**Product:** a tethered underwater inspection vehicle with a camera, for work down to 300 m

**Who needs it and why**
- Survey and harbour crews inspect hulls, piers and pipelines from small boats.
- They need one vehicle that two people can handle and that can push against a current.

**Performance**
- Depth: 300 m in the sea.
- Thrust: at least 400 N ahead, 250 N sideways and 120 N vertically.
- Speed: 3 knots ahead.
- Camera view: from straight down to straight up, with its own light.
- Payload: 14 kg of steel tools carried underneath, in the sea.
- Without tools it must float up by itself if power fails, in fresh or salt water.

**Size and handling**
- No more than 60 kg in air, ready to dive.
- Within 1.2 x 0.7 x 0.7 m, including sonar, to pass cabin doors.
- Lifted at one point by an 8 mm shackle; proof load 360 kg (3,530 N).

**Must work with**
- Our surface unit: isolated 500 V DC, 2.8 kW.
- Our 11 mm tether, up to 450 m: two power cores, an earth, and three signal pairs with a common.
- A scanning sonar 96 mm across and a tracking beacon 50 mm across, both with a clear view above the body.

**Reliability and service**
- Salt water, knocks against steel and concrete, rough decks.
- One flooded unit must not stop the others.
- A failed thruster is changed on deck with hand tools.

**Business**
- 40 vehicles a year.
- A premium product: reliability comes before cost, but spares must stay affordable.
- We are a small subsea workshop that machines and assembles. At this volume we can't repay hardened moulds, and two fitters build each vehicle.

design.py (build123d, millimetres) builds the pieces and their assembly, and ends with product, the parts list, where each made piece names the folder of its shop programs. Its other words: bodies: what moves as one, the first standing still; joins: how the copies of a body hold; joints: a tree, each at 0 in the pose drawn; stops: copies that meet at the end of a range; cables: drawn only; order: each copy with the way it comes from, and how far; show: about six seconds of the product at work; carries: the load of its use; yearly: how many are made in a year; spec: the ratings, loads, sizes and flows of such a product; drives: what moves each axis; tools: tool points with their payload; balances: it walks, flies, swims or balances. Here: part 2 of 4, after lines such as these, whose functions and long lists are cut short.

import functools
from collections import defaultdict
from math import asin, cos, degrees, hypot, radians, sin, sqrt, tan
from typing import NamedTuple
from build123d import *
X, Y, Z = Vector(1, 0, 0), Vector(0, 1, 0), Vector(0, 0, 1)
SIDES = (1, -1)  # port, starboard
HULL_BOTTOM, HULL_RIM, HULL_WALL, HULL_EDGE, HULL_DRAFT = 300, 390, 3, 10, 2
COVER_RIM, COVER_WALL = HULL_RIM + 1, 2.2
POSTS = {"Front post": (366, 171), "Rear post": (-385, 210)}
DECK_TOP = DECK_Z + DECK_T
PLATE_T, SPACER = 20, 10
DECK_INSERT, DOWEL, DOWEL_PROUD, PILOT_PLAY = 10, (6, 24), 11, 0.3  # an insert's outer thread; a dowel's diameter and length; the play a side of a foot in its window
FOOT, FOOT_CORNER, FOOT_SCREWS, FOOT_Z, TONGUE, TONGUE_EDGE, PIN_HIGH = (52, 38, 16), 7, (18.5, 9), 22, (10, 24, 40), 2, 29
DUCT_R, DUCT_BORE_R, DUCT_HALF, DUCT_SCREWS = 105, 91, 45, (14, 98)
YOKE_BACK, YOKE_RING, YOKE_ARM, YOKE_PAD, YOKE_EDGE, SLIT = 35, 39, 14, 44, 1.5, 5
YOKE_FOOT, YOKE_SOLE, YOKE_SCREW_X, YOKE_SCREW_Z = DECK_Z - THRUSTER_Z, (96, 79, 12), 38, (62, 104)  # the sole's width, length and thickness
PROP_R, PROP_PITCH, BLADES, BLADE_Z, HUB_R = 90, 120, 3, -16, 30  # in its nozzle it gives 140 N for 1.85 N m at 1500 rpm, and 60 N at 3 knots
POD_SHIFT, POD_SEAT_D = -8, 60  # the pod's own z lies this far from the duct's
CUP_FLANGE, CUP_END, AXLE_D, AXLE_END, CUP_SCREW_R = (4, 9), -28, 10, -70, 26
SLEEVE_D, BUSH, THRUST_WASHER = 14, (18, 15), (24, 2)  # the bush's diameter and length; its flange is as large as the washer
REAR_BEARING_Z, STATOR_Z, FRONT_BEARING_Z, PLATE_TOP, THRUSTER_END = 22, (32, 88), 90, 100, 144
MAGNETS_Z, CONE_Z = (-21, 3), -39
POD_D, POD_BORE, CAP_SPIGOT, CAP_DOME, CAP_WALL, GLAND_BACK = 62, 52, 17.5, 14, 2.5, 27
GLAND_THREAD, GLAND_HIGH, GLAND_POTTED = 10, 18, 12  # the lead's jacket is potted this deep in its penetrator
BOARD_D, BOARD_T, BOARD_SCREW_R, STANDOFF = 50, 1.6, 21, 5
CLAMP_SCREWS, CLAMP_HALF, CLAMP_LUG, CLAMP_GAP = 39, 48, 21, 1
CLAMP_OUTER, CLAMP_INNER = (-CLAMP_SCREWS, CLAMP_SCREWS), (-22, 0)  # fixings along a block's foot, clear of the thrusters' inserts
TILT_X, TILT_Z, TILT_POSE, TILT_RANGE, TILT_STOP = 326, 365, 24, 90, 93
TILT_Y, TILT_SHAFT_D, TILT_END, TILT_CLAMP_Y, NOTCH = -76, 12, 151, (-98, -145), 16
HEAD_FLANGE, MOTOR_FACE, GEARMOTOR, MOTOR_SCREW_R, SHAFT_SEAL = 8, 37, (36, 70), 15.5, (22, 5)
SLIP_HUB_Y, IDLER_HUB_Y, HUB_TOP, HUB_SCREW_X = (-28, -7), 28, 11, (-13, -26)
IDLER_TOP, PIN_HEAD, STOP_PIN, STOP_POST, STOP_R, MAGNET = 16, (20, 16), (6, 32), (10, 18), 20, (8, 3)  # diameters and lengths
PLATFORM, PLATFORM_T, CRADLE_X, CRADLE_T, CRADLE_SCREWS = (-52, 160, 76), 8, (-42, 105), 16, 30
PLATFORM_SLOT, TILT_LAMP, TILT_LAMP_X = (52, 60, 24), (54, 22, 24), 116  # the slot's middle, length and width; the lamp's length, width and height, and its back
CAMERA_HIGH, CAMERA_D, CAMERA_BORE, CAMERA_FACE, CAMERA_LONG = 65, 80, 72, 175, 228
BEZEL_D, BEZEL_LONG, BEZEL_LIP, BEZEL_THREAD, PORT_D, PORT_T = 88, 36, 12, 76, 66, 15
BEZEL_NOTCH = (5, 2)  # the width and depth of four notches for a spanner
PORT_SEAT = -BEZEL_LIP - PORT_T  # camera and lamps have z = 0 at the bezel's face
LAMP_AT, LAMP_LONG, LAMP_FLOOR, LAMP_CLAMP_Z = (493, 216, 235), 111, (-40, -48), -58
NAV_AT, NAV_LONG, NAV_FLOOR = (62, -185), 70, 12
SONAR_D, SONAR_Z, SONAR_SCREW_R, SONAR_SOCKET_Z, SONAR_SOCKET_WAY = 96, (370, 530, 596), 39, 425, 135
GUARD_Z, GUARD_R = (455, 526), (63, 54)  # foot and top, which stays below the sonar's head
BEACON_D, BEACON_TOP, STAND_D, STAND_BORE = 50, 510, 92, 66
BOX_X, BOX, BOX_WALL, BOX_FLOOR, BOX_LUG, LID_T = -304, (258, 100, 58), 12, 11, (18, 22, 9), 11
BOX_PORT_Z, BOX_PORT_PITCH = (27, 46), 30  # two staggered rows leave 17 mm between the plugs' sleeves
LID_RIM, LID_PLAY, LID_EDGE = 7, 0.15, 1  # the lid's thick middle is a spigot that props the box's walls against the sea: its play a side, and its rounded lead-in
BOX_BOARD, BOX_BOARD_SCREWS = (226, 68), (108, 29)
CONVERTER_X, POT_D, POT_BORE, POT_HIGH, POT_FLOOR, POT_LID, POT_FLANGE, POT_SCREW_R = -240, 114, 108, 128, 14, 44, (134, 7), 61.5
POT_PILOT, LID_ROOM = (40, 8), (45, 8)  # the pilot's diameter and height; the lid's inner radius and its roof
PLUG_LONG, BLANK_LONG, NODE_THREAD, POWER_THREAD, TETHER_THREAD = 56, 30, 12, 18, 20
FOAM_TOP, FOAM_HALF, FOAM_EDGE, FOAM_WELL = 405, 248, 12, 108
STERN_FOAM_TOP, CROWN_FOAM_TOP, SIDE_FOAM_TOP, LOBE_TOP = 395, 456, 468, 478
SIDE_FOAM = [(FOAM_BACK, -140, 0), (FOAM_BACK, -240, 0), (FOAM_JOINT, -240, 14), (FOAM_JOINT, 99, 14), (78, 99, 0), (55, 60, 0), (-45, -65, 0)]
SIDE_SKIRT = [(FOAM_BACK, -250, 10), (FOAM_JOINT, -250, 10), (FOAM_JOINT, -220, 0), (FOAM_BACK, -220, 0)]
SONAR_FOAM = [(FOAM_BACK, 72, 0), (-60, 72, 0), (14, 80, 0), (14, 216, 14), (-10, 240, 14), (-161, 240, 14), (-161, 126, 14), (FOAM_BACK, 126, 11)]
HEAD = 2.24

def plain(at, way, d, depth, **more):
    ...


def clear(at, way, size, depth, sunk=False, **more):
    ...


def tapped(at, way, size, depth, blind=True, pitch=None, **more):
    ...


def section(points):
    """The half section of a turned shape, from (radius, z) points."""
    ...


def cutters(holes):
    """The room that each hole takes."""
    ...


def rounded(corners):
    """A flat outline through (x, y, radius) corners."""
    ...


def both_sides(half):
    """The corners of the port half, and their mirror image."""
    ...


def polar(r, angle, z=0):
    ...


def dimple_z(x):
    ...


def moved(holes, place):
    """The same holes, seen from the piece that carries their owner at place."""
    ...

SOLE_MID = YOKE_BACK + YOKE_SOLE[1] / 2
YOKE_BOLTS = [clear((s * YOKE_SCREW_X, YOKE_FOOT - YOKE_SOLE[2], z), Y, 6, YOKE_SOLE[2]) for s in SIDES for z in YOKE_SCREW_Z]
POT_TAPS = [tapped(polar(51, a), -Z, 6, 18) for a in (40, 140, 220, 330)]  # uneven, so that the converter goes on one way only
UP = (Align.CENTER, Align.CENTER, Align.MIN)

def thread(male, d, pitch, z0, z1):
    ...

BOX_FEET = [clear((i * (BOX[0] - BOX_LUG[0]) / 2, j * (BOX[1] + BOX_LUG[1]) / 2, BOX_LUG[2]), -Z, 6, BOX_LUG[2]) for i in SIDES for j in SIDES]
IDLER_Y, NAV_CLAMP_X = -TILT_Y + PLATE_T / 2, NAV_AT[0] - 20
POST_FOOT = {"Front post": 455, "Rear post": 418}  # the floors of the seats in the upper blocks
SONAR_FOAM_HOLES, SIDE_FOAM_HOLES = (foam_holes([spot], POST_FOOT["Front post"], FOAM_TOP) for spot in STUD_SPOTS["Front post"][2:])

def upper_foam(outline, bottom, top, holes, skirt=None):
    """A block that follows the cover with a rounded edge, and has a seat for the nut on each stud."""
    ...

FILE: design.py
def make_side_foam():
    return upper_foam(SIDE_FOAM, FOAM_TOP, SIDE_FOAM_TOP, SIDE_FOAM_HOLES, SIDE_SKIRT)


def make_sonar_foam():
    return upper_foam(SONAR_FOAM, FOAM_TOP, SIDE_FOAM_TOP, SONAR_FOAM_HOLES)


POST_HIGH = {name: dimple_z(x) - COVER_WALL - POST_FOOT[name] for name, (x, y) in POSTS.items()}
POST_HOLES = {name: [tapped((0, 0, high), -Z, 6, high, blind=False)] for name, high in POST_HIGH.items()}


def post(name):
    """A long nut whose flange holds the foam down and whose top carries the cover."""
    high = POST_HIGH[name]
    with BuildPart() as nut:
        revolve(section([(0, 0), (19.5, 0), (20, 0.5), (20, 4), (13, 8), (13, high - 0.5), (12.5, high), (0, high)]), Axis.Z)
        add(list(cutters(POST_HOLES[name])), mode=Mode.SUBTRACT)
    return nut.part


def make_front_post():
    return post("Front post")


def make_rear_post():
    return post("Rear post")


WASHER_T = 2
WASHER_HOLES = [clear((0, 0, WASHER_T), -Z, 6, WASHER_T)]


def make_cover_washer():
    with BuildPart() as washer:
        revolve(section([(0, 0), (14, 0), (14, 1.2), (9, WASHER_T), (0, WASHER_T)]), Axis.Z)
        add(list(cutters(WASHER_HOLES)), mode=Mode.SUBTRACT)
    return washer.part


# ---------------------------------------------------------------- pod closures: a radial O-ring, and behind it a dry thread

POD_R, BORE_R = POD_D / 2, POD_BORE / 2
GROOVE, GROOVE_DEEP, SEAL_PLAY = 2.7, 1.6, 0.04  # for a 2 mm cord, squeezed a fifth
COATED_PLAY = 0.08  # a side, where both lands keep their hard anodising: it takes half of this
SEAL_STEP, THREAD_STEP, CAP_PITCH = 2, 1, 1.5  # the sealing bore and the thread lie this far outside the tube's bore, so the thread passes the seal's face untouched
CAP_RING_Z, SEAL_END, MOUTH_THREAD, RELIEF = -4, -7, (-8.5, -18), 2.5  # from the mouth


def mouth(z, way=1, bore=POD_BORE, outer=POD_D):
    """The end of a tube at z, from its bore out to its skin: thread relief, thread, sealing bore, lead-in."""
    r, t, seal, (start, end) = bore / 2, bore / 2 + THREAD_STEP, bore / 2 + SEAL_STEP, MOUTH_THREAD
    points = [(r, end - RELIEF - 1.5), (r + 0.3, end - RELIEF), (t + 0.2, end - RELIEF), (t + 0.2, end), (t, end), (t, start), (seal, start + 1), (seal, -1.5), (seal + 0.5, 0), (outer / 2 - 0.3, 0), (outer / 2, -0.3)]
    return [(x, z + way * dz) for x, dz in points]


def groove(r, z, play=SEAL_PLAY):
    """An O-ring's groove in a spigot for a bore of radius r, in rising z."""
    return [(r - play, z - GROOVE / 2), (r - GROOVE_DEEP, z - GROOVE / 2), (r - GROOVE_DEEP, z + GROOVE / 2), (r - play, z + GROOVE / 2)]


def spigot(bore=POD_BORE):
    """What goes into a mouth at z = 0, from its tip to the shoulder. The sea ends at its O-ring, on coated faces; the threads behind it
    are bare, to bond the housing to the cap's anode, and go together with anti-seize paste."""
    t, seal, start = bore / 2 + THREAD_STEP, bore / 2 + SEAL_STEP, SEAL_END - RELIEF
    return [(t - 1, -CAP_SPIGOT), (t, 1 - CAP_SPIGOT), (t, start), (t - 1.1, start), (t - 1.1, SEAL_END), (seal - 0.4, SEAL_END), (seal - COATED_PLAY, SEAL_END + 0.6),
            *groove(seal, CAP_RING_Z, COATED_PLAY), (seal - COATED_PLAY, 0)]


def mouth_thread(z, way=1, bore=POD_BORE):
    return thread(False, bore + 2 * THREAD_STEP, CAP_PITCH, *(z + way * dz for dz in MOUTH_THREAD))


def spigot_thread(z=0, way=1, bore=POD_BORE):
    return thread(True, bore + 2 * THREAD_STEP, CAP_PITCH, z - CAP_SPIGOT * way, z + (SEAL_END - RELIEF) * way)


def gland_hole(z):
    """The spot-faced port of a cable penetrator in a pod's wall, M10 x 1."""
    return tapped((0, POD_R, z), -Y, GLAND_THREAD, POD_R - BORE_R + 1, blind=False, pitch=1, seat=(17, 1.3))


def spanner_holes(z, way, r):
    return [plain((s * r, 0, z), way, 4, 3, blind=True) for s in SIDES]


def service_holes(anode, vent, z=CAP_DOME, wall=CAP_DOME - 2):
    """The bare thread of a housing's anode, and the port through which it is vacuum-tested."""
    return [tapped((*anode, z), -Z, 4, 7.2), tapped((*vent, z), -Z, 4, wall, blind=False)]


def cap(bore, outer, holes):
    inside = bore / 2 - CAP_WALL
    corners = [(0, 2, 0), (inside, 2, 0), (inside, -CAP_SPIGOT, 0), *[(r, z, 0) for r, z in spigot(bore)], (outer / 2, 0, 0), (outer / 2, CAP_DOME, 12), (0, CAP_DOME, 0)]
    with BuildPart() as lid:
        revolve(Plane.XZ * rounded(corners), Axis.Z)
        add(list(cutters(holes)), mode=Mode.SUBTRACT)
    return lid.part


CAP_ROOF, CAP_BOSS_R = 7, 7  # the pod's cap is hollowed round the boss of its anode's thread
POD_CAP_HOLES = service_holes((0, 0), (0, 14)) + spanner_holes(CAP_DOME, -Z, 12)


def cap_hollow():
    with BuildSketch(Plane.XY.offset(CAP_DOME - CAP_ROOF)) as plan:
        Circle(BORE_R - CAP_WALL - 0.5)
        Circle(CAP_BOSS_R, mode=Mode.SUBTRACT)
    return plan.sketch.face()


def make_pod_cap():
    with BuildPart() as lid:
        add(cap(POD_BORE, POD_D, POD_CAP_HOLES))
        extrude(cap_hollow(), CAP_ROOF, dir=-Z, mode=Mode.SUBTRACT)
    return lid.part


def board_holes(z, depth, **more):
    return [tapped((s * BOARD_SCREW_R, 0, z), -Z, 3, depth, **more) for s in SIDES]


BOARD_HOLES = [plain((s * BOARD_SCREW_R, 0, BOARD_T), -Z, 3.2, BOARD_T) for s in SIDES]
BOARD_TURN = Rot(Z=-90)  # a board against its pod: the penetrator opens over the board's screw on -x, where no part stands
INLET_AT, MOTOR_PLUG_AT, SENSOR_PLUG_AT, DEPTH_PLUG_AT = (0, 10), (0, -16), (0, 20.3), (12, -7)  # the keyed sockets, all on the side toward the cap
MOTOR_WAY, MOTOR_NOTCH, MOTOR_SLOT = -40, (18.7, 12), (19.5, 16, 8)  # the motor's plugs pass at this angle: the board's notch (from, wide), the bearing plate's slot (at, long, wide)
LAMP_WAY, SENSOR_WAY = (0, -18, 8), 6  # x, y and diameter of the hole behind the lamp's board; the hole in the navigation board
LAMP_WIRES = [plain((LAMP_WAY[0] + s * 2.4, LAMP_WAY[1], BOARD_T), -Z, 1.6, BOARD_T) for s in SIDES]


def round_board(holes=(), notch=False):
    with BuildPart() as board:
        with BuildSketch():
            Circle(BOARD_D / 2)
            if notch:
                with Locations(polar(MOTOR_NOTCH[0] + BOARD_D / 4, MOTOR_WAY)):
                    RectangleRounded(BOARD_D / 2, MOTOR_NOTCH[1], 2, rotation=MOTOR_WAY, mode=Mode.SUBTRACT)
        extrude(amount=BOARD_T)
        add(list(cutters(BOARD_HOLES + list(holes))), mode=Mode.SUBTRACT)
    return board.part


def make_drive_board():
    return round_board(notch=True)


def make_lamp_board():
    return round_board(LAMP_WIRES)


def make_navigation_board():
    return round_board([plain((0, 0, BOARD_T), -Z, SENSOR_WAY, BOARD_T)])


# ---------------------------------------------------------------- thruster

YOKE_MID, YOKE_FRONT = YOKE_BACK + PLATE_T / 2, YOKE_BACK + PLATE_T
SEAT_START, SEAT_END, POD_RING = YOKE_BACK - POD_SHIFT, YOKE_FRONT - POD_SHIFT, (63.5, 57.6, 1.2)  # a retaining ring behind the yoke takes the forward thrust
CUP_SCREWS = [clear(polar(CUP_SCREW_R, 45 + 90 * k, CUP_FLANGE[0]), Z, 3, CUP_FLANGE[1] - CUP_FLANGE[0], sunk=True) for k in range(4)]
THRUSTER_GLAND = gland_hole(THRUSTER_END - GLAND_BACK)
HOUSING_HOLES = [tapped((h.at.X, h.at.Y, CUP_FLANGE[1]), Z, 3, 9) for h in CUP_SCREWS] + [THRUSTER_GLAND]
CUP_BORE_R, CUP_RING_Z, PLATE_R = 22, 14, 25.5
STATOR_D, ROTOR_D, ROTOR_BORE = 50, 31, 13
SEAT_6000, SEAT_6801 = 13.005, 10.505  # radii of 26 H7 and 21 H7, for ball bearings 6000 and 6801: only their inner rings are pressed


def make_thruster_housing():
    back, seat, skin, notch = CUP_FLANGE[1], REAR_BEARING_Z, POD_SEAT_D / 2, SEAT_START - POD_RING[2] - 0.1
    inside = [(CUP_BORE_R + 0.5, back), (CUP_BORE_R, back + 1.2), (CUP_BORE_R, seat - 3), (11.5, seat - 3), (11.5, seat),
              (SEAT_6000, seat), (SEAT_6000, seat + 7.5), (13.5, seat + 8), (23, seat + 8), (23, STATOR_Z[0]),
              (STATOR_D / 2 + 0.02, STATOR_Z[0]), (STATOR_D / 2 + 0.02, FRONT_BEARING_Z), (PLATE_R, FRONT_BEARING_Z), (PLATE_R, PLATE_TOP), (BORE_R, PLATE_TOP + 1)]
    outside = [(POD_R, SEAT_END), (skin, SEAT_END), (skin, SEAT_START), (POD_RING[1] / 2, SEAT_START), (POD_RING[1] / 2, notch), (skin, notch), (skin, back + 0.5), (skin - 0.5, back)]
    with BuildPart() as housing:
        revolve(section(inside + mouth(THRUSTER_END) + outside), Axis.Z)
        add(list(cutters(HOUSING_HOLES)), mode=Mode.SUBTRACT)
    return housing.part


AXLE_TIP = AXLE_END + 0.3  # short of the stack of washers and sleeve that the retainer clamps on it
CUP_HOLES = CUP_SCREWS + [tapped((0, 0, AXLE_TIP), Z, 5, 12.5)]
WET_PLAY, END_PLAY = 0.075, 0.2  # a side, in plastic bearings that run in cold water; at each of the propeller's thrust faces


def make_barrier_cup():
    """The sealed wall between the two magnet rings, and the stub axle for the propeller's sleeve: nothing rubs on it."""
    (low, high), axle, tip = CUP_FLANGE, AXLE_D / 2 - 0.02, AXLE_TIP
    points = [(0, tip), (axle - 0.5, tip), (axle, tip + 0.5), (axle, CUP_END), (19.25, CUP_END), (19.75, CUP_END + 0.5), (19.75, low), (POD_SEAT_D / 2, low), (POD_SEAT_D / 2, high),
              (CUP_BORE_R - SEAL_PLAY, high), *groove(CUP_BORE_R, CUP_RING_Z), (CUP_BORE_R - SEAL_PLAY, 17.5), (CUP_BORE_R - 0.6, 18.5), (19, 18.5), (18.5, 18), (18.5, CUP_END + 4), (0, CUP_END + 4)]
    with BuildPart() as cup:
        revolve(section(points), Axis.Z)
        add(list(cutters(CUP_HOLES)), mode=Mode.SUBTRACT)
    return cup.part


SHAFT_FLAT = 3.5


def make_motor_shaft():
    (tip, step), rear, front = MAGNETS_Z, REAR_BEARING_Z, FRONT_BEARING_Z
    journal = 10.004 / 2  # the middle of 10 k5, for bearings 6000
    points = [(0, tip), (3.5, tip), (3.98, tip + 0.5), (3.98, step), (4.95, step), (4.95, rear - 1), (journal, rear), (journal, rear + 8), (7.5, rear + 8), (7.5, STATOR_Z[0] + 1),
              (ROTOR_BORE / 2 - 0.02, STATOR_Z[0] + 1), (ROTOR_BORE / 2 - 0.02, front - 0.5), (6, front), (journal, front), (journal, front + 7.5), (4.5, front + 8), (0, front + 8)]
    with BuildPart() as shaft:
        revolve(section(points), Axis.Z)
        with Locations((0, SHAFT_FLAT - 0.02, step)):
            Box(10, 5, 30, align=(Align.CENTER, Align.MIN, Align.MAX), mode=Mode.SUBTRACT)
    return shaft.part


BEARING_PLATE_HOLES = board_holes(PLATE_TOP, PLATE_TOP - FRONT_BEARING_Z, blind=False)
WAVE_WASHER = (26.1, 21, 0.8)  # split, so that it clings in the plate's seat while the plate is pressed home
PLATE_ROOF = FRONT_BEARING_Z + 8 + WAVE_WASHER[2]


def motor_slot():
    with BuildSketch() as plan:
        with Locations(polar(MOTOR_SLOT[0], MOTOR_WAY)):
            SlotOverall(*MOTOR_SLOT[1:], rotation=MOTOR_WAY + 90)
    return plan.face()


def make_bearing_plate():
    """Pressed 0.08 tight, which closes its seat to a sliding fit. Its roof bears on the wave washer and keeps the wires off the shaft."""
    low, r, seat, boss = FRONT_BEARING_Z, PLATE_R + 0.04, 13.015, PLATE_TOP + 1
    points = [(seat + 0.5, low), (r - 0.3, low), (r, low + 1), (r, PLATE_TOP - 0.3), (r - 0.3, PLATE_TOP), (15, PLATE_TOP), (14, boss), (0, boss),
              (0, PLATE_ROOF + 0.6), (10.3, PLATE_ROOF + 0.6), (10.3, PLATE_ROOF), (seat, PLATE_ROOF), (seat, low + 0.5)]
    with BuildPart() as plate:
        revolve(section(points), Axis.Z)
        extrude(motor_slot(), boss, mode=Mode.SUBTRACT)
        add(list(cutters(BEARING_PLATE_HOLES)), mode=Mode.SUBTRACT)
    return plate.part


CONE_SCREW_R, CONE_PILOT_R, MAGNET_R = 17.2, 13, (17.8, 20.5, 26)  # inner ring's skin, outer ring's bore and skin
CONE_SCREWS = [clear(polar(CONE_SCREW_R, 120 * k, CUP_END - 1), -Z, 3, CUP_END - 1 - CONE_Z, sunk=True) for k in range(3)]
CONE_HOLES = [tapped((h.at.X, h.at.Y, CONE_Z), -Z, 3, 11) for h in CONE_SCREWS]
BLADE_ROWS = [(24, 27, 7), (45, 25, 5), (68, 26, 3.6), (92, 29, 2.6)]  # radius, half its sweep in degrees, thickness


def blade_section(r, half, thick, hand):
    """A lens-shaped section on the helix, in the plane x = r."""
    faces = []
    for side in SIDES:
        spots = [k / 4 - 1 for k in range(9)]
        faces.append([Vector(r, r * tan(radians(half * u)), BLADE_Z + hand * PROP_PITCH * half * u / 360 + side * (0.8 + (thick / 2 - 0.8) * (1 - u * u))) for u in spots])
    back, face = faces
    return Wire([Edge.make_spline(back), Edge.make_line(back[-1], face[-1]), Edge.make_spline(face[::-1]), Edge.make_line(face[0], back[0])])

def propeller(hand):
    low, top = MAGNETS_Z
    with BuildPart() as prop:
        with PolarLocations(0, BLADES):
            add(Solid.make_loft([blade_section(*row, hand) for row in BLADE_ROWS]))
        Cylinder(PROP_R, 100, rotation=(0, 0, 60), mode=Mode.INTERSECT)
        revolve(Rot(Z=60) * section([(0, CONE_Z), (HUB_R - 1, CONE_Z), (HUB_R, CONE_Z + 4), (HUB_R, top), (0, top)]), Axis.Z)
        room = [(0, CONE_Z), (CONE_PILOT_R + 0.1, CONE_Z), (CONE_PILOT_R + 0.1, CUP_END - 1), (MAGNET_R[1] + 0.5, CUP_END - 1), (MAGNET_R[1] + 0.5, low),
                (MAGNET_R[2] + 0.1, low), (MAGNET_R[2] + 0.1, top - 0.6), (MAGNET_R[2] + 0.7, top), (0, top)]
        revolve(Rot(Z=60) * section(room), Axis.Z, mode=Mode.SUBTRACT)
        add(list(cutters(CONE_SCREWS)), mode=Mode.SUBTRACT)
    return prop.part


def make_right_propeller():
    return propeller(1)


def make_left_propeller():
    return propeller(-1)


BUSH_FACES = (CUP_END - THRUST_WASHER[1] - END_PLAY, AXLE_END + THRUST_WASHER[1] + END_PLAY)
CONE_NOSE, CONE_SEAT = BUSH_FACES[0] - THRUST_WASHER[1], BUSH_FACES[1] + THRUST_WASHER[1]


def make_propeller_cone():
    """The tail cone holds the propeller's two water-lubricated bushes. Water enters by the magnets' gap and leaves round the retainer."""
    r, skirt, nose, tail = BUSH[0] / 2 - 0.02, THRUST_WASHER[0] / 2 + 0.6, CONE_NOSE, AXLE_END + 0.8
    with BuildPart() as cone:
        with BuildSketch(Plane.XZ):
            with BuildLine():
                Polyline((14.5, tail), (skirt, tail), (skirt, CONE_SEAT), (r + 0.5, CONE_SEAT), (r, CONE_SEAT + 0.5), (r, nose - 0.5), (r + 0.5, nose),
                         (CONE_PILOT_R - 0.5, nose), (CONE_PILOT_R, nose - 0.5), (CONE_PILOT_R, CONE_Z), (HUB_R - 2, CONE_Z))
                RadiusArc((HUB_R - 2, CONE_Z), (14.5, tail), 70)
            make_face()
        revolve(axis=Axis.Z)
        add(list(cutters(CONE_HOLES)), mode=Mode.SUBTRACT)
    return cone.part


RETAINER_T = 9
RETAINER_HOLES = [clear((0, 0, RETAINER_T), -Z, 5, RETAINER_T, sunk=True)]


def make_propeller_retainer():
    with BuildPart() as retainer:
        with BuildSketch(Plane.XZ):
            with BuildLine():
                Polyline((6.5, RETAINER_T), (0, RETAINER_T), (0, 0), (13.5, 0), (13.5, 1))
                RadiusArc((13.5, 1), (6.5, RETAINER_T), -14)
            make_face()
        revolve(axis=Axis.Z)
        add(list(cutters(RETAINER_HOLES)), mode=Mode.SUBTRACT)
    return retainer.part


DUCT_SPOTS = [(i * DUCT_SCREWS[0], j * DUCT_SCREWS[1]) for i in SIDES for j in SIDES]
DUCT_HOLES = [tapped((x, y, YOKE_BACK), -Z, 4, 12) for x, y in DUCT_SPOTS]
DUCT_NOTCH = YOKE_PAD + 2 * PILOT_PLAY


def make_duct():
    """A nozzle for both ways: a bell mouth, a throat 1 mm off the blades, and a flared tail. Two notches locate it on the yoke."""
    r, h = DUCT_BORE_R, DUCT_HALF
    corners = [(r + 4, -h, 1), (r + 6.5, -h, 1), (DUCT_R, YOKE_BACK, 100), (DUCT_R, h, 2), (r + 10, h, 2.5), (r, h - 13, 40), (r, -h + 9, 30)]
    with BuildPart() as duct:
        revolve(Plane.XZ * rounded(corners), Axis.Z)
        with Locations((0, 0, YOKE_BACK)):
            Box(DUCT_NOTCH, 3 * DUCT_R, h, align=UP, mode=Mode.SUBTRACT)
        add(list(cutters(DUCT_HOLES)), mode=Mode.SUBTRACT)
    return duct.part


EAR, EAR_SCREW_X, GUSSET = (54, 11), 46, (10, 27, 17)  # the gusset's thickness, its height, and the length of its level top
YOKE_UNDER, YOKE_LEAD_IN = YOKE_FOOT - YOKE_SOLE[2], 0.6
GUSSET_SLOPE = [(YOKE_RING - 3, YOKE_FRONT), (YOKE_UNDER - GUSSET[2], YOKE_FRONT + GUSSET[1])]
YOKE_TO_DUCT = [clear((x, y, YOKE_FRONT), -Z, 4, PLATE_T) for x, y in DUCT_SPOTS]
YOKE_PINCH = clear((EAR_SCREW_X, -EAR[1], YOKE_MID), Y, 5, 2 * EAR[1])


def make_thruster_yoke():
    arm, pad, root, under, web = YOKE_ARM / 2, YOKE_PAD / 2, DUCT_BORE_R + 3, YOKE_UNDER, GUSSET[0] / 2
    half = [(pad + 6, under + 4, 0), (pad + 6, under, 0), (pad, under, 2.5), (pad, root, 4), (arm, root, 8), (arm, -root, 8), (pad, -root, 4), (pad, -DUCT_R, 4)]
    rib = [(pad, under + 4, 0), (pad, under, 0), (web, under, 8.5), (web, 0, 0)]
    with BuildPart() as yoke:
        extrude(Pos(Z=YOKE_MID) * rounded(rib + [(-x, y, r) for x, y, r in reversed(rib)]), PLATE_T / 2 + GUSSET[1])
        with BuildSketch(Plane.YZ):
            Polygon((0, YOKE_FRONT), *GUSSET_SLOPE, (0, GUSSET_SLOPE[1][1]), align=None)
        extrude(amount=pad, both=True, mode=Mode.SUBTRACT)
        with BuildSketch(Plane.XY.offset(YOKE_BACK)) as plan:
            add(rounded(half + [(-x, y, r) for x, y, r in reversed(half)]))
            Circle(YOKE_RING)
            with Locations((EAR[0] / 2, 0)):
                RectangleRounded(EAR[0], 2 * EAR[1], 4)
            fillet([v for v in plan.vertices() if abs(hypot(v.X, v.Y) - YOKE_RING) < 0.01 and abs(v.Y) > 1], 5)
        extrude(amount=PLATE_T)
        with BuildSketch(Plane((0, under, SOLE_MID), x_dir=X, z_dir=Y)):
            RectangleRounded(*YOKE_SOLE[:2], FOOT_CORNER)
        extrude(amount=YOKE_SOLE[2])
        fillet(yoke.faces().sort_by(Axis.Y)[-1].edges(), YOKE_EDGE)  # leads the sole into its window
        with Locations((0, 0, YOKE_BACK)):
            Cylinder(POD_SEAT_D / 2 + 0.02, PLATE_T, align=UP, mode=Mode.SUBTRACT)
            Box(EAR[0] + 5, SLIT, PLATE_T, align=(Align.MIN, Align.CENTER, Align.MIN), mode=Mode.SUBTRACT)
        with Locations((0, 0, YOKE_FRONT - YOKE_LEAD_IN)):
            Cone(POD_SEAT_D / 2, POD_SEAT_D / 2 + YOKE_LEAD_IN, YOKE_LEAD_IN, align=UP, mode=Mode.SUBTRACT)
        add(list(cutters(YOKE_TO_DUCT + YOKE_BOLTS + [YOKE_PINCH])), mode=Mode.SUBTRACT)
    return yoke.part


# ---------------------------------------------------------------- clamps and the tilt drive

CLAMP_DROP, LAMP_DROP = TILT_Z - DECK_TOP, HULL_BOTTOM - LAMP_AT[2]
CAP_RING = 7  # the cap's thickness over the pod
SADDLE_SEAT, SADDLE_THREAD = (13, 40.5), 20  # the counterbores of its own screws, from the pod's axis; the depth of the cap's threads


def clamp_holes(top, bottom):
    return [clear((x, top, 0), -Y, 6, top - bottom) for x in CLAMP_OUTER]


def dowel_seats(drop, spots=CLAMP_OUTER):
    return [plain((x, -drop, 0), Y, DOWEL[0] - 0.05, DOWEL[1] - DOWEL_PROUD + 2, blind=True) for x in spots]


def saddle_screws(drop):
    return [clear((x, 0, 0), -Y, 6, drop, seat=SADDLE_SEAT) for x in CLAMP_INNER]


def saddle_holes(drop):
    return [tapped((x, -CLAMP_GAP / 2, 0), -Y, 6, SADDLE_THREAD) for x in CLAMP_OUTER] + saddle_screws(drop) + dowel_seats(drop)


def saddle(drop):
    """The fixed half of a split clamp. It stands on two dowels and is screwed to the deck's inserts, so it stays when its pod is changed."""
    with BuildPart() as block:
        with BuildSketch() as plan:
            with Locations((0, -(drop + CLAMP_GAP / 2) / 2)):
                RectangleRounded(2 * CLAMP_HALF, drop - CLAMP_GAP / 2, 2)
            Circle(POD_R + 0.02, mode=Mode.SUBTRACT)
            fillet([v for v in plan.vertices() if v.Y > -CLAMP_GAP and abs(v.X) < CLAMP_SCREWS], 1.5)
        extrude(amount=PLATE_T / 2, both=True)
        add(list(cutters(saddle_holes(drop))), mode=Mode.SUBTRACT)
    return block.part


def make_pod_clamp():
    return saddle(CLAMP_DROP)


def make_lamp_clamp():
    return saddle(LAMP_DROP)


CLAMP_CAP_HOLES = clamp_holes(CLAMP_LUG, CLAMP_GAP / 2)


def make_clamp_cap():
    """Two screws draw it down on the pod; at 800 N each its strap carries 6 MPa, and the saddle's threads 3 MPa."""
    with BuildPart() as block:
        with BuildSketch() as plan:
            Circle(POD_R + CAP_RING)
            split(bisect_by=Plane.XZ.offset(-CLAMP_GAP / 2), keep=Keep.BOTTOM)
            with Locations((0, (CLAMP_LUG + CLAMP_GAP / 2) / 2)):
                RectangleRounded(2 * CLAMP_HALF, CLAMP_LUG - CLAMP_GAP / 2, 2)
            fillet([v for v in plan.vertices() if abs(v.Y - CLAMP_LUG) < 0.01 and abs(v.X) < CLAMP_SCREWS], 3.1)
            Circle(POD_R + 0.02, mode=Mode.SUBTRACT)
            fillet([v for v in plan.vertices() if v.Y < CLAMP_GAP and abs(v.X) < POD_R + 1], 1.5)
        extrude(amount=PLATE_T / 2, both=True)
        add(list(cutters(CLAMP_CAP_HOLES)), mode=Mode.SUBTRACT)
    return block.part


STOP_ANGLE = TILT_STOP + degrees(asin((STOP_PIN[0] + STOP_POST[0]) / 2 / STOP_R))
STOP_SPOTS = [polar(STOP_R, s * STOP_ANGLE - 90, -PLATE_T / 2) for s in SIDES]  # the sensor's two posts are the tilt's end stops
IDLER_SCREWS, IDLER_DOWELS = clamp_holes(IDLER_TOP, -CLAMP_DROP), dowel_seats(CLAMP_DROP, CLAMP_INNER)
IDLER_HOLES = IDLER_SCREWS + IDLER_DOWELS + [tapped(p, Z, 5, PLATE_T, blind=False) for p in STOP_SPOTS] + [plain((0, 0, -PLATE_T / 2), Z, TILT_SHAFT_D, PLATE_T, sink=TILT_SHAFT_D + 1.5)]


def make_idler_block():
    with BuildPart() as block:
        with BuildSketch():
            with Locations((0, (IDLER_TOP - CLAMP_DROP) / 2)):
                RectangleRounded(2 * CLAMP_HALF, CLAMP_DROP + IDLER_TOP, 2)
        extrude(amount=PLATE_T / 2, both=True)
        add(list(cutters(IDLER_HOLES)), mode=Mode.SUBTRACT)
    return block.part


PIN_R, IDLER_R, HUB_REACH = TILT_SHAFT_D / 2 - 0.03, TILT_SHAFT_D / 2 - WET_PLAY, PLATE_T / 2 + 2
IDLER_END = IDLER_Y + PLATE_T / 2 + 0.3 + PIN_HEAD[1]
IDLER_LONG, STOP_PIN_Z = IDLER_END - IDLER_HUB_Y + HUB_REACH, 10
IDLER_PIN_HOLES = [plain((0, 0, 0), Z, MAGNET[0] + 0.1, MAGNET[1], blind=True), plain((0, -PIN_HEAD[0] / 2, STOP_PIN_Z), Y, STOP_PIN[0] - 0.02, PIN_HEAD[0]),
                   tapped((0, -IDLER_R, IDLER_END - IDLER_HUB_Y), Y, 5, 2 * IDLER_R, blind=False)]


def make_idler_pin():
    """Screwed to the platform's hub, it shows the camera's true angle to the sensor and carries the stop pin, whatever the slip hubs do."""
    (head, thick), journal = PIN_HEAD, IDLER_R
    points = [(head / 2 - 0.5, 0), (head / 2, 0.5), (head / 2, thick - 0.5), (head / 2 - 0.5, thick), (journal, thick), (journal, IDLER_LONG - 0.8), (journal - 0.8, IDLER_LONG)]
    with BuildPart() as pin:
        revolve(section([(0, 0), *points, (0, IDLER_LONG)]), Axis.Z)
        add(list(cutters(IDLER_PIN_HOLES)), mode=Mode.SUBTRACT)
    return pin.part


TILT_GLAND = gland_hole(TILT_END - GLAND_BACK)
HEAD_END, TILT_BEARING_Z, SET_SCREW_Z = 29, (14.8, 27), 23.5


def make_tilt_tube():
    with BuildPart() as tube:
        revolve(section(mouth(HEAD_FLANGE, -1)[::-1] + mouth(TILT_END)), Axis.Z)
        add(list(cutters([TILT_GLAND])), mode=Mode.SUBTRACT)
    return tube.part


PLATE_SCREWS = [clear((0, s * BOARD_SCREW_R, MOTOR_FACE), -Z, 3, MOTOR_FACE - HEAD_END) for s in SIDES]
HEAD_HOLES = [tapped((h.at.X, h.at.Y, HEAD_END), -Z, 3, 10) for h in PLATE_SCREWS] + spanner_holes(0, Z, 20)


def make_tilt_head():
    """Two lip seals go in from outside, against a shoulder. They stand still in it and run on the stainless shaft."""
    r, seal, deep, seat = TILT_SHAFT_D / 2 + 0.3, SHAFT_SEAL[0] / 2, 2 * SHAFT_SEAL[1], TILT_BEARING_Z[0]
    inside = [(seal + 0.5, 0), (seal, 1), (seal, deep), (r, deep), (r, seat - 1.5), (r + 0.5, seat - 1), (9, seat - 1), (9, seat), (SEAT_6801, seat), (SEAT_6801, seat + 4.6), (10.9, seat + 5),
              (12, seat + 5), (12, HEAD_END - 0.4), (12.4, HEAD_END)]
    outside = [(24.7, HEAD_END), (25, HEAD_END - 0.3), (25, HEAD_FLANGE + CAP_SPIGOT)] + [(x, HEAD_FLANGE - z) for x, z in spigot()] + [(POD_R, HEAD_FLANGE), (POD_R, 1), (POD_R - 1, 0)]
    with BuildPart() as head:
        revolve(section(inside + outside), Axis.Z)
        add(list(cutters(HEAD_HOLES)), mode=Mode.SUBTRACT)
    return head.part


MOTOR_SCREWS = [clear(polar(MOTOR_SCREW_R, 45 + 90 * k, HEAD_END), Z, 3, MOTOR_FACE - HEAD_END, seat=(6, 3.4)) for k in range(4)]
MOTOR_PLATE_HOLES = MOTOR_SCREWS + PLATE_SCREWS + board_holes(MOTOR_FACE, MOTOR_FACE - HEAD_END, blind=False)


def make_motor_plate():
    seat = TILT_BEARING_Z[1]
    points = [(10.8, seat), (11.7, seat), (11.97, seat + 0.3), (11.97, HEAD_END), (24.5, HEAD_END), (25, HEAD_END + 0.5), (25, MOTOR_FACE - 0.5), (24.5, MOTOR_FACE),
              (11.4, MOTOR_FACE), (11, MOTOR_FACE - 0.4), (11, MOTOR_FACE - 2.5), (9, MOTOR_FACE - 2.5), (9, seat + 5), (SEAT_6801, seat + 5), (SEAT_6801, seat + 0.3)]
    with BuildPart() as plate:
        revolve(section(points), Axis.Z)
        add(list(cutters(MOTOR_PLATE_HOLES)), mode=Mode.SUBTRACT)
    return plate.part


COLLAR_R, OUTPUT_TIP = 7.4, 19  # the collar rests on the inner bearing and stands 0.2 off the outer one
TILT_SHAFT_HOLES = [plain((0, 0, TILT_BEARING_Z[1] + 5), -Z, 8, 15, blind=True, sink=8.8), tapped((0, COLLAR_R, SET_SCREW_Z), -Y, 5, 4.5, blind=False)]


def make_tilt_shaft():
    (a, b), tip, journal = TILT_BEARING_Z, TILT_Y - SLIP_HUB_Y[1] - HUB_REACH, 12.005 / 2  # the middle of 12 k5, for bearings 6801
    points = [(0, tip), (PIN_R - 0.8, tip), (PIN_R, tip + 2), (PIN_R, a - 1), (journal, a), (journal, a + 5.2), (COLLAR_R, a + 5.2), (COLLAR_R, b), (journal, b), (journal, b + 4.6), (journal - 0.4, b + 5), (0, b + 5)]
    with BuildPart() as shaft:
        revolve(section(points), Axis.Z)
        add(list(cutters(TILT_SHAFT_HOLES)), mode=Mode.SUBTRACT)
    return shaft.part


HUB_BOTTOM, HUB_BACK, HUB_PINCH_X = -16, -33, 11
HUB_PINCH = clear((HUB_PINCH_X, HUB_TOP, 0), -Y, 5, HUB_TOP - HUB_BOTTOM)
HUB_TAPS = [tapped((x, HUB_TOP, 0), -Y, 5, 14) for x in HUB_SCREW_X]
HUB_HOLES = [HUB_PINCH] + HUB_TAPS


def make_slip_hub():
    """Two of them grip the driven shaft by friction alone, each under 510 N from its disc springs. Together they slip at 6.5 N m (4 to 9, as wet acetal varies)."""
    with BuildPart() as hub:
        with BuildSketch():
            add(rounded([(HUB_BACK, HUB_BOTTOM, 6), (23, HUB_BOTTOM, 2), (23, HUB_TOP, 2), (HUB_BACK, HUB_TOP, 2)]))
            Circle(TILT_SHAFT_D / 2 - 0.02, mode=Mode.SUBTRACT)
            Rectangle(30, SLIT, align=(Align.MIN, Align.CENTER), mode=Mode.SUBTRACT)
        extrude(amount=PLATE_T / 2, both=True)
        add(list(cutters(HUB_HOLES)), mode=Mode.SUBTRACT)
    return hub.part


CROSS_SCREW = clear((0, HUB_BOTTOM, 0), Y, 5, -HUB_BOTTOM, sunk=True)
IDLER_HUB_HOLES = HUB_TAPS + [CROSS_SCREW, plain((0, 0, -PLATE_T / 2), Z, 2 * IDLER_R + 0.05, PLATE_T, sink=TILT_SHAFT_D + 1.5)]


def make_idler_hub():
    with BuildPart() as hub:
        with BuildSketch():
            add(rounded([(HUB_BACK, HUB_BOTTOM, 6), (14, HUB_BOTTOM, 6), (14, HUB_TOP, 2), (HUB_BACK, HUB_TOP, 2)]))
        extrude(amount=PLATE_T / 2, both=True)
        add(list(cutters(IDLER_HUB_HOLES)), mode=Mode.SUBTRACT)
    return hub.part


PLATFORM_TOP = HUB_TOP + PLATFORM_T
TO_HUBS = [clear((x, y, PLATFORM_TOP), -Z, 5, PLATFORM_T, sunk=True) for x in HUB_SCREW_X for y in (*SLIP_HUB_Y, IDLER_HUB_Y)]
PINCH_BOLTS = [clear((HUB_PINCH_X, y, PLATFORM_TOP), -Z, 5, PLATFORM_T, sunk=True) for y in SLIP_HUB_Y]
TO_CRADLES = [clear((x, s * CRADLE_SCREWS, HUB_TOP), Z, 5, PLATFORM_T, sunk=True) for x in CRADLE_X for s in SIDES]
TILT_LAMP_HOLES = [clear((TILT_LAMP_X + 12, s * 6.5, HUB_TOP - TILT_LAMP[2]), Z, 4, TILT_LAMP[2]) for s in SIDES]
TILT_LAMP_TAPS = [tapped((h.at.X, h.at.Y, HUB_TOP), Z, 4, PLATFORM_T, blind=False) for h in TILT_LAMP_HOLES]


def make_camera_platform():
    back, front, wide = PLATFORM
    with BuildPart() as platform:
        with BuildSketch(Plane.XY.offset(HUB_TOP)):
            add(rounded(both_sides([(front, wide / 2, 8), (back, wide / 2, 3)])))
            with Locations((PLATFORM_SLOT[0], 0)):
                SlotOverall(*PLATFORM_SLOT[1:], mode=Mode.SUBTRACT)
        extrude(amount=PLATFORM_T)
        add(list(cutters(TO_HUBS + PINCH_BOLTS + TO_CRADLES + TILT_LAMP_TAPS)), mode=Mode.SUBTRACT)
    return platform.part


CRADLE_HOLES = [tapped((s * CRADLE_SCREWS, PLATFORM_TOP, 0), Y, 5, 13.5) for s in SIDES]


def make_camera_cradle():
    with BuildPart() as cradle:
        with BuildSketch():
            with Locations((0, PLATFORM_TOP + 12)):
                RectangleRounded(PLATFORM[2], 24, 2)
            with Locations((0, CAMERA_HIGH)):
                Circle(CAMERA_D / 2, mode=Mode.SUBTRACT)
        extrude(amount=CRADLE_T / 2, both=True)
        add(list(cutters(CRADLE_HOLES)), mode=Mode.SUBTRACT)
    return cradle.part


# ---------------------------------------------------------------- camera, lamps, navigation pod

PORT_RING_Z = PORT_SEAT + 6
NOSE_THREAD = thread(True, BEZEL_THREAD, 1.5, -BEZEL_LIP, -BEZEL_LONG + 3)
BEZEL_THREADS = [thread(False, BEZEL_THREAD, 1.5, -BEZEL_LONG, -BEZEL_LIP - 3)]


def port_nose():
    """The front of a camera or lamp body, from its skin to the window's seat."""
    t, back = BEZEL_THREAD / 2, -BEZEL_LONG - 0.5
    return [(CAMERA_D / 2, back), (t - 1.2, back), (t - 1.2, back + 3.5), (t, back + 3.5), (t, -BEZEL_LIP - 1.2), (t - 1.2, -BEZEL_LIP),
            (PORT_D / 2 + 0.5, -BEZEL_LIP), (PORT_D / 2, -BEZEL_LIP - 1.5), (PORT_D / 2, PORT_SEAT), (27, PORT_SEAT)]


def make_port_window():
    r = PORT_D / 2
    points = [(0, PORT_SEAT), (r - 0.7, PORT_SEAT), (r - SEAL_PLAY, PORT_SEAT + 1), *groove(r, PORT_RING_Z), (r - SEAL_PLAY, -BEZEL_LIP - 0.5), (r - 0.5, -BEZEL_LIP), (0, -BEZEL_LIP)]
    with BuildPart() as window:
        revolve(section(points), Axis.Z)
    return window.part


def make_bezel():
    """A plastic collar, hand-tight on the body's anodised thread: it neither galls nor corrodes there. The sea presses the window on its seat."""
    t, r = BEZEL_THREAD / 2, BEZEL_D / 2
    points = [(t, -BEZEL_LONG), (r - 2.5, -BEZEL_LONG), (r - 1.5, -BEZEL_LONG + 1), (r - 1.5, -BEZEL_LIP), (r, -BEZEL_LIP + 1.5), (r, -1), (r - 1, 0), (t, 0), (28.5, -BEZEL_LIP + 2),
              (28.5, -BEZEL_LIP), (t + 0.2, -BEZEL_LIP), (t + 0.2, -BEZEL_LIP - 3), (t, -BEZEL_LIP - 3)]
    with BuildPart() as bezel:
        revolve(section(points), Axis.Z)
        for turn in (0, 90):
            Box(BEZEL_D + 2, BEZEL_NOTCH[0], 2 * BEZEL_NOTCH[1], rotation=(0, 0, turn), mode=Mode.SUBTRACT)
    return bezel.part


BULKHEAD_Z, LENS_D = (PORT_SEAT - 2, PORT_SEAT - 8), 34
CAMERA_NECK = (64, 3)  # the diameter and length of a narrower bore behind the bulkhead, which keeps the wall thick under the relief of the bezel's thread
CAMERA_SCREWS = [clear((s * 22, 0, BULKHEAD_Z[0]), -Z, 3, 6, sunk=True) for s in SIDES]
CAMERA_OUTLET = tapped((0, -CAMERA_D / 2, PLATFORM_SLOT[0] - CAMERA_FACE), Y, GLAND_THREAD, (CAMERA_D - CAMERA_BORE) / 2 + 1, blind=False, pitch=1, seat=(17, 1))  # feeds the tilting lamp through the platform's slot


def make_camera_body():
    neck, bore, end = CAMERA_NECK[0] / 2, CAMERA_BORE / 2, BULKHEAD_Z[1] - CAMERA_NECK[1]
    inside = [(27, BULKHEAD_Z[0]), (LENS_D / 2, BULKHEAD_Z[0]), (LENS_D / 2, BULKHEAD_Z[1]), (neck, BULKHEAD_Z[1]), (neck, end), (bore, end - (bore - neck))]
    with BuildPart() as body:
        revolve(section(port_nose() + inside + mouth(-CAMERA_LONG, -1, CAMERA_BORE, CAMERA_D)), Axis.Z)
        add(list(cutters(CAMERA_SCREWS + [CAMERA_OUTLET])), mode=Mode.SUBTRACT)
    return body.part


CAMERA_GLAND = tapped((0, 0, CAP_DOME), -Z, GLAND_THREAD, CAP_DOME - 2, blind=False, pitch=1)
CAMERA_CAP_HOLES = service_holes((0, 18.5), (0, -18.5)) + [CAMERA_GLAND] + spanner_holes(CAP_DOME, -Z, 20)


def make_camera_cap():
    return cap(CAMERA_BORE, CAMERA_D, CAMERA_CAP_HOLES)


REFLECTOR_Z = (LAMP_FLOOR[0] + 5, PORT_SEAT - 2)  # its foot, and the ledge that the window holds it on
LAMP_GLAND = gland_hole(GLAND_BACK + 2 - LAMP_LONG)
LAMP_HOLES = board_holes(LAMP_FLOOR[0], LAMP_FLOOR[0] - LAMP_FLOOR[1], blind=False) + [plain((*LAMP_WAY[:2], LAMP_FLOOR[0]), -Z, LAMP_WAY[2], LAMP_FLOOR[0] - LAMP_FLOOR[1]), LAMP_GLAND]


def make_lamp_body():
    front, back = LAMP_FLOOR
    neck = LAMP_CLAMP_Z + PLATE_T / 2
    inside = [(27, REFLECTOR_Z[1]), (BORE_R, REFLECTOR_Z[1]), (BORE_R, front), (0, front), (0, back), (BORE_R, back)]
    with BuildPart() as body:
        revolve(section(port_nose() + inside + mouth(-LAMP_LONG, -1) + [(POD_R, neck), (POD_R + 3, neck), (CAMERA_D / 2, neck + 6)]), Axis.Z)
        add(list(cutters(LAMP_HOLES)), mode=Mode.SUBTRACT)
    return body.part


def make_lamp_reflector():
    (foot, ledge), top = REFLECTOR_Z, PORT_SEAT - 0.05
    with BuildPart() as reflector:
        revolve(section([(18, foot), (20, foot), (BORE_R - 0.3, ledge - 0.3), (BORE_R - 0.3, ledge), (26.9, ledge), (26.9, top), (25.5, top), (18, foot + 0.4)]), Axis.Z)
    return reflector.part


NAV_GLAND = gland_hole(NAV_LONG - GLAND_BACK)
NAV_HOLES = moved(board_holes(NAV_FLOOR, 7), BOARD_TURN) + [tapped((0, 0, 0), Z, 10, NAV_FLOOR, blind=False, pitch=1), NAV_GLAND]  # the depth sensor's port is M10 x 1


def make_navigation_pod():
    with BuildPart() as pod:
        revolve(section([(POD_R, 2), (POD_R - 2, 0), (0, 0), (0, NAV_FLOOR), (BORE_R, NAV_FLOOR)] + mouth(NAV_LONG)), Axis.Z)
        add(list(cutters(NAV_HOLES)), mode=Mode.SUBTRACT)
    return pod.part


# ---------------------------------------------------------------- sonar mount

STAND_HIGH = SONAR_Z[0] - DECK_TOP
STAND_HOLES = [clear(polar(SONAR_SCREW_R, 120 * k, STAND_HIGH), -Z, 6, STAND_HIGH) for k in range(3)]


def make_sonar_stand():
    with BuildPart() as stand:
        Cylinder(STAND_D / 2, STAND_HIGH, align=UP)
        Cylinder(STAND_BORE / 2, STAND_HIGH, align=UP, mode=Mode.SUBTRACT)
        chamfer(stand.edges().filter_by(GeomType.CIRCLE), 1)
        add(list(cutters(STAND_HOLES)), mode=Mode.SUBTRACT)
    return stand.part


GUARD_COLLAR, GUARD_WALL = 14, 4
INSERT = (8, 10)  # across, long
GUARD_HOLES = [clear(polar(GUARD_R[0], 90 + 120 * k, GUARD_Z[0] + GUARD_COLLAR / 2), polar(-1, 90 + 120 * k), 6, GUARD_R[0] - SONAR_D / 2, seat=(INSERT[0], INSERT[1] + 0.5)) for k in range(3)]


def make_sonar_guard():
    (low, top), (foot, crown), bore = GUARD_Z, GUARD_R, SONAR_D / 2 + 0.25
    corners = [(bore + 1, low, 0), (foot, low, 0), (foot, top - 14, 12), (crown, top, 2), (bore + 0.5, top, 0), (bore + 0.5, top - 5, 0), (crown - 1.6, top - 5, 0),
               (foot - GUARD_WALL, top - 15.5, 0), (foot - GUARD_WALL, low + GUARD_COLLAR + 8, 0), (bore, low + GUARD_COLLAR, 0), (bore, low + 1, 0)]
    with BuildPart() as guard:
        revolve(Plane.XZ * rounded(corners), Axis.Z)
        add(list(cutters(GUARD_HOLES)), mode=Mode.SUBTRACT)
    return guard.part


# ---------------------------------------------------------------- junction box and converter

BOX_ROOM, BOX_CORNER = (BOX[0] - 2 * BOX_WALL, BOX[1] - 2 * BOX_WALL), 8
BOX_GROOVE = (3, GROOVE, GROOVE_DEEP)  # its middle from the room's wall, width, depth
BOX_PORT_X = [(3.5 - k) * BOX_PORT_PITCH for k in range(8)]
LID_SPOTS = [(i * (BOX[0] / 2 - 6), j * (BOX[1] / 2 - 6)) for i in SIDES for j in SIDES] + [(x, j * (BOX[1] / 2 - 4)) for x in BOX_PORT_X[2::2] for j in SIDES]


def box_port(s, k, size=NODE_THREAD):
    return tapped((BOX_PORT_X[k], s * BOX[1] / 2, BOX_PORT_Z[k % 2]), -s * Y, size, BOX_WALL + 2, blind=False, pitch=1.5)


NODES = {1: ("rear port thruster", "sonar", "camera", "front port thruster", "port lamp", "tilt sensor", "port spare"),
         -1: ("rear starboard thruster", "vertical thruster", "tilt drive", "front starboard thruster", "starboard lamp", "navigation pod", "starboard spare")}
NODE_PORTS = {name: (s, k) for s in SIDES for k, name in enumerate(NODES[s], 1)}
BOX_PORTS, TRUNK_PORT = {name: box_port(s, k) for name, (s, k) in NODE_PORTS.items()}, box_port(1, 0, POWER_THREAD)
BOX_BOARD_SPOTS = [(i * BOX_BOARD_SCREWS[0], j * BOX_BOARD_SCREWS[1]) for i in SIDES for j in SIDES] + [(x, 0) for x in (-44, 46)]
BOX_ANODE = tapped((-BOX[0] / 2, 20, BOX[2] / 2), X, 5, 7)
BOX_HOLES = BOX_FEET + [*BOX_PORTS.values(), TRUNK_PORT, BOX_ANODE] + [tapped((x, y, BOX[2]), -Z, 4, 10.5) for x, y in LID_SPOTS] + [tapped((x, y, BOX_FLOOR), -Z, 3, 7) for x, y in BOX_BOARD_SPOTS]


def round_room(grow):
    return rounded([(i * (BOX_ROOM[0] / 2 + grow), j * (BOX_ROOM[1] / 2 + grow), BOX_CORNER + grow) for i, j in ((1, 1), (-1, 1), (-1, -1), (1, -1))])


def make_junction_box():
    middle, wide, deep = BOX_GROOVE
    with BuildPart() as box:
        end, side = BOX[0] / 2, BOX[1] / 2
        lug = [(end, side + BOX_LUG[1], 8), (end - BOX_LUG[0], side + BOX_LUG[1], 8), (end - BOX_LUG[0], side, 8.5)]
        extrude(rounded(both_sides(lug + [(-x, y, r) for x, y, r in reversed(lug)])), BOX_LUG[2])
        with BuildSketch():
            RectangleRounded(*BOX[:2], 8)
        extrude(amount=BOX[2])
        extrude(Pos(Z=BOX_FLOOR) * round_room(0), BOX[2], dir=Z, mode=Mode.SUBTRACT)
        with BuildSketch(Plane.XY.offset(BOX[2])):
            add(round_room(middle + wide / 2))
            add(round_room(middle - wide / 2), mode=Mode.SUBTRACT)
        extrude(amount=-deep, mode=Mode.SUBTRACT)
        add(list(cutters(BOX_HOLES)), mode=Mode.SUBTRACT)
    return box.part


LID_SCREWS = [clear((x, y, LID_RIM), -Z, 4, LID_RIM) for x, y in LID_SPOTS]
LID_HOLES = service_holes((-108, -16), (-108, 16), LID_RIM, LID_T) + LID_SCREWS


def make_junction_lid():
    with BuildPart() as lid:
        with BuildSketch():
            RectangleRounded(*BOX[:2], 8)
        extrude(amount=LID_RIM)
        extrude(round_room(-LID_PLAY), LID_T - LID_RIM, dir=-Z)
        fillet(lid.edges().group_by(Axis.Z)[0], LID_EDGE)
        add(list(cutters(LID_HOLES)), mode=Mode.SUBTRACT)
    return lid.part


BOX_HEADERS = {name: (BOX_PORT_X[k] + 16, s * 25) for name, (s, k) in NODE_PORTS.items()}  # each beside its socket, so that the wires have room to bend
TRUNK_HEADER, BUS_HEADER = (BOX_PORT_X[0], -3), (-106, 0)  # for the converter's eight wires; and, on an island at the far end, for the tether's data and video
BOX_BOARD_HOLES = [plain((x, y, BOARD_T), -Z, 3.2, BOARD_T) for x, y in BOX_BOARD_SPOTS]
TRUNK_PINS = [(TRUNK_HEADER[0] + 2.85 * s, TRUNK_HEADER[1] + 5.7 * (k - 1.5)) for k in range(4) for s in SIDES]  # of an eight-way Mega-Fit header
TRUNK_PEGS = [plain((TRUNK_HEADER[0] - 3.18, TRUNK_HEADER[1] + s * 13.72, BOARD_T), -Z, 3, BOARD_T) for s in SIDES]


def make_junction_board():
    with BuildPart() as board:
        with BuildSketch():
            RectangleRounded(*BOX_BOARD, 4)
        extrude(amount=BOARD_T)
        add(list(cutters(BOX_BOARD_HOLES + TRUNK_PEGS)), mode=Mode.SUBTRACT)
    return board.part


POT_RING_Z, POT_BOTTOM, MODULE_SCREW_X = -POT_LID - 6, -POT_LID - POT_HIGH, 40

POT_SCREWS = [clear(polar(POT_SCREW_R, 60 * k, -POT_LID - POT_FLANGE[1]), Z, 4, POT_FLANGE[1]) for k in range(6)]  # from below: the pot comes off and the lid stays
OUTLET_PORT, TETHER_PORT = (tapped((0, s * POT_D / 2, -18), -s * Y, size, POT_D / 2 - LID_ROOM[0] + 2, blind=False, pitch=1.5, seat=(33, 2.5)) for s, size in zip(SIDES, (POWER_THREAD, TETHER_THREAD)))
LID_EARTH = tapped((0, 0, -LID_ROOM[1]), Z, 4, 8.5)  # both earth threads, and the faces round them, are masked from the anodising
POT_LID_HOLES = POT_TAPS + [OUTLET_PORT, TETHER_PORT, LID_EARTH] + [tapped((h.at.X, h.at.Y, -POT_LID), Z, 4, POT_FLANGE[1], blind=False) for h in POT_SCREWS]


def flange_rim(top):
    r, thick = POT_FLANGE[0] / 2, POT_FLANGE[1]
    return [(r - 0.5, top - thick), (r, top - thick + 0.5), (r, top - 0.5), (r - 0.5, top)]


def make_converter_lid():
    r, seal, tip, (room, roof), pilot = POT_D / 2, POT_BORE / 2, -POT_LID - 11, LID_ROOM, POT_PILOT[0] / 2
    inside = [(0, -roof), (room, -roof), (room, -POT_LID + 14), (seal - 4, -POT_LID + 11), (seal - 4, tip)]
    outside = [(seal - 0.6, tip), (seal - COATED_PLAY, tip + 1), *groove(seal, POT_RING_Z, COATED_PLAY), (seal - COATED_PLAY, -POT_LID), *flange_rim(POT_FLANGE[1] - POT_LID), (r, POT_FLANGE[1] - POT_LID), (r, -0.5), (r - 0.5, 0)]
    with BuildPart() as lid:
        revolve(section(inside + outside + [(pilot, 0), (pilot, POT_PILOT[1] - 1), (pilot - 1, POT_PILOT[1]), (0, POT_PILOT[1])]), Axis.Z)
        add(list(cutters(POT_LID_HOLES)), mode=Mode.SUBTRACT)
    return lid.part


POT_EARTH, POT_ANODE, POT_VENT = tapped((0, -45, POT_BOTTOM + POT_FLOOR), -Z, 4, 8.5), tapped((0, 0, POT_BOTTOM), Z, 5, 7), tapped((0, 44, POT_BOTTOM), Z, 4, POT_FLOOR, blind=False)
POT_HOLES = [POT_EARTH, POT_ANODE, POT_VENT] + POT_SCREWS + [tapped((s * MODULE_SCREW_X, 0, POT_BOTTOM + POT_FLOOR), -Z, 4, 8) for s in SIDES]


def make_converter_pot():
    r, bore, floor = POT_D / 2, POT_BORE / 2, POT_BOTTOM + POT_FLOOR
    corners = [(0, POT_BOTTOM, 0), (r, POT_BOTTOM, 8), (r, -POT_LID - POT_FLANGE[1], 1), *[(x, z, 0) for x, z in flange_rim(-POT_LID)], (bore + 0.7, -POT_LID, 0), (bore, -POT_LID - 2, 0), (bore, floor, 3), (0, floor, 0)]
    with BuildPart() as pot:
        revolve(Plane.XZ * rounded(corners), Axis.Z)
        add(list(cutters(POT_HOLES)), mode=Mode.SUBTRACT)
    return pot.part


# ---------------------------------------------------------------- bought parts

def tube(outer, bore, z0, z1):
    return section([(bore / 2, z0), (outer / 2, z0), (outer / 2, z1), (bore / 2, z1)])


def ring(outer, bore, z0, z1):
    with BuildPart() as part:
        revolve(tube(outer, bore, z0, z1), Axis.Z)
    return part.part


HEADS = {  # across, high, key
    "ISO4762": {3: (5.5, 3, 2.5), 4: (7, 4, 3), 5: (8.5, 5, 4), 6: (10, 6, 5)},
    "ISO7380": {3: (5.7, 1.65, 2), 4: (7.6, 2.2, 2.5), 5: (9.5, 2.75, 3), 6: (10.5, 3.3, 4), 8: (14, 4.4, 5)},
}


def make_screw(standard, d, long):
    r, tip = d / 2, min(0.12 * d, 0.6)
    points = [(0, -long), (r - tip, -long), (r, tip - long)]
    if standard == "ISO10642":
        top, key = 0, HEADS["ISO7380"][d][2]
        points += [(r, r - HEAD * r), (HEAD * r, 0)]
    elif standard == "ISO4026":
        top, key = 0, r
        points += [(r, 0)]
    else:
        across, top, key = HEADS[standard][d]
        a = across / 2
        points += [(r, 0), (a, 0)] + ([(a, 0.9 * top), (0.9 * a, top)] if standard == "ISO4762" else [(a, 0.15 * top), (0.9 * a, 0.45 * top), (0.7 * a, 0.78 * top), (0.46 * a, top)])
    with BuildPart() as screw:
        revolve(section(points + [(0, top)]), Axis.Z)
        with BuildSketch(Plane.XY.offset(top)):
            RegularPolygon(key / 2, 6, major_radius=False)
        extrude(amount=-0.4 * d, mode=Mode.SUBTRACT)
    return screw.part


def make_nut(d, flats, high, collar=0):
    with BuildPart() as nut:
        with BuildSketch():
            RegularPolygon(flats / 2, 6, major_radius=False)
        extrude(amount=high)
        revolve(section([(0, 0), (flats / 2, 0), (flats, flats / 2), (flats / 2, max(high, flats / 2 + 0.1)), (0, high)]), Axis.Z, mode=Mode.INTERSECT)
        if collar:
            Cylinder(0.45 * flats, high + collar, align=UP)
        Cylinder(d / 2, high + collar, align=UP, mode=Mode.SUBTRACT)
    return nut.part


def make_o_ring(bore, cord):
    with BuildPart() as seal:
        Torus((bore + cord) / 2, cord / 2)
    return seal.part


def make_lid_seal():
    path = round_room(BOX_GROOVE[0]).outer_wire()
    with BuildPart() as seal:
        with BuildSketch(Plane(path @ 0, z_dir=path % 0)):
            Circle(1)
        sweep(path=path)
    return seal.part


def make_outer_race(outer, bore, wide):
    with BuildPart() as race:
        revolve(tube(outer, bore, 0, wide), Axis.Z)
        chamfer(race.edges().filter_by(GeomType.CIRCLE).group_by(SortBy.RADIUS)[-1], 0.3)
    return race.part


def make_inner_magnets():
    low, top = MAGNETS_Z
    with BuildPart() as rotor:
        with BuildSketch(Plane.XY.offset(low)):
            Circle(MAGNET_R[0])
            Circle(4, mode=Mode.SUBTRACT)
            with Locations((0, SHAFT_FLAT)):
                Rectangle(8, 2, align=(Align.CENTER, Align.MIN))
        extrude(amount=top - low)
    return rotor.part


def make_standoff(long):
    with BuildPart() as standoff:
        with BuildSketch():
            RegularPolygon(2.5, 6, major_radius=False, rotation=30)
        extrude(amount=long)
        revolve(tube(3, 0, -6, 0), Axis.Z)
        revolve(tube(3, 0, long - 4.2, long), Axis.Z, mode=Mode.SUBTRACT)
    return standoff.part


def make_penetrator():
    with BuildPart() as gland:
        with BuildSketch():
            RegularPolygon(7, 6, major_radius=False)
        extrude(amount=6)
        revolve(section([(0, -4), (GLAND_THREAD / 2, -4), (GLAND_THREAD / 2, 0), (6.5, 0), (6.5, 12), (5.5, GLAND_HIGH), (0, GLAND_HIGH)]), Axis.Z)
        Cylinder(3, 3 * GLAND_HIGH, mode=Mode.SUBTRACT)
        revolve(tube(7.6, 0, GLAND_HIGH - GLAND_POTTED, GLAND_HIGH), Axis.Z, mode=Mode.SUBTRACT)
    return gland.part


SOCKET_FLATS, SOCKET_TAIL = {NODE_THREAD: 17, POWER_THREAD: 24, TETHER_THREAD: 27}, 15
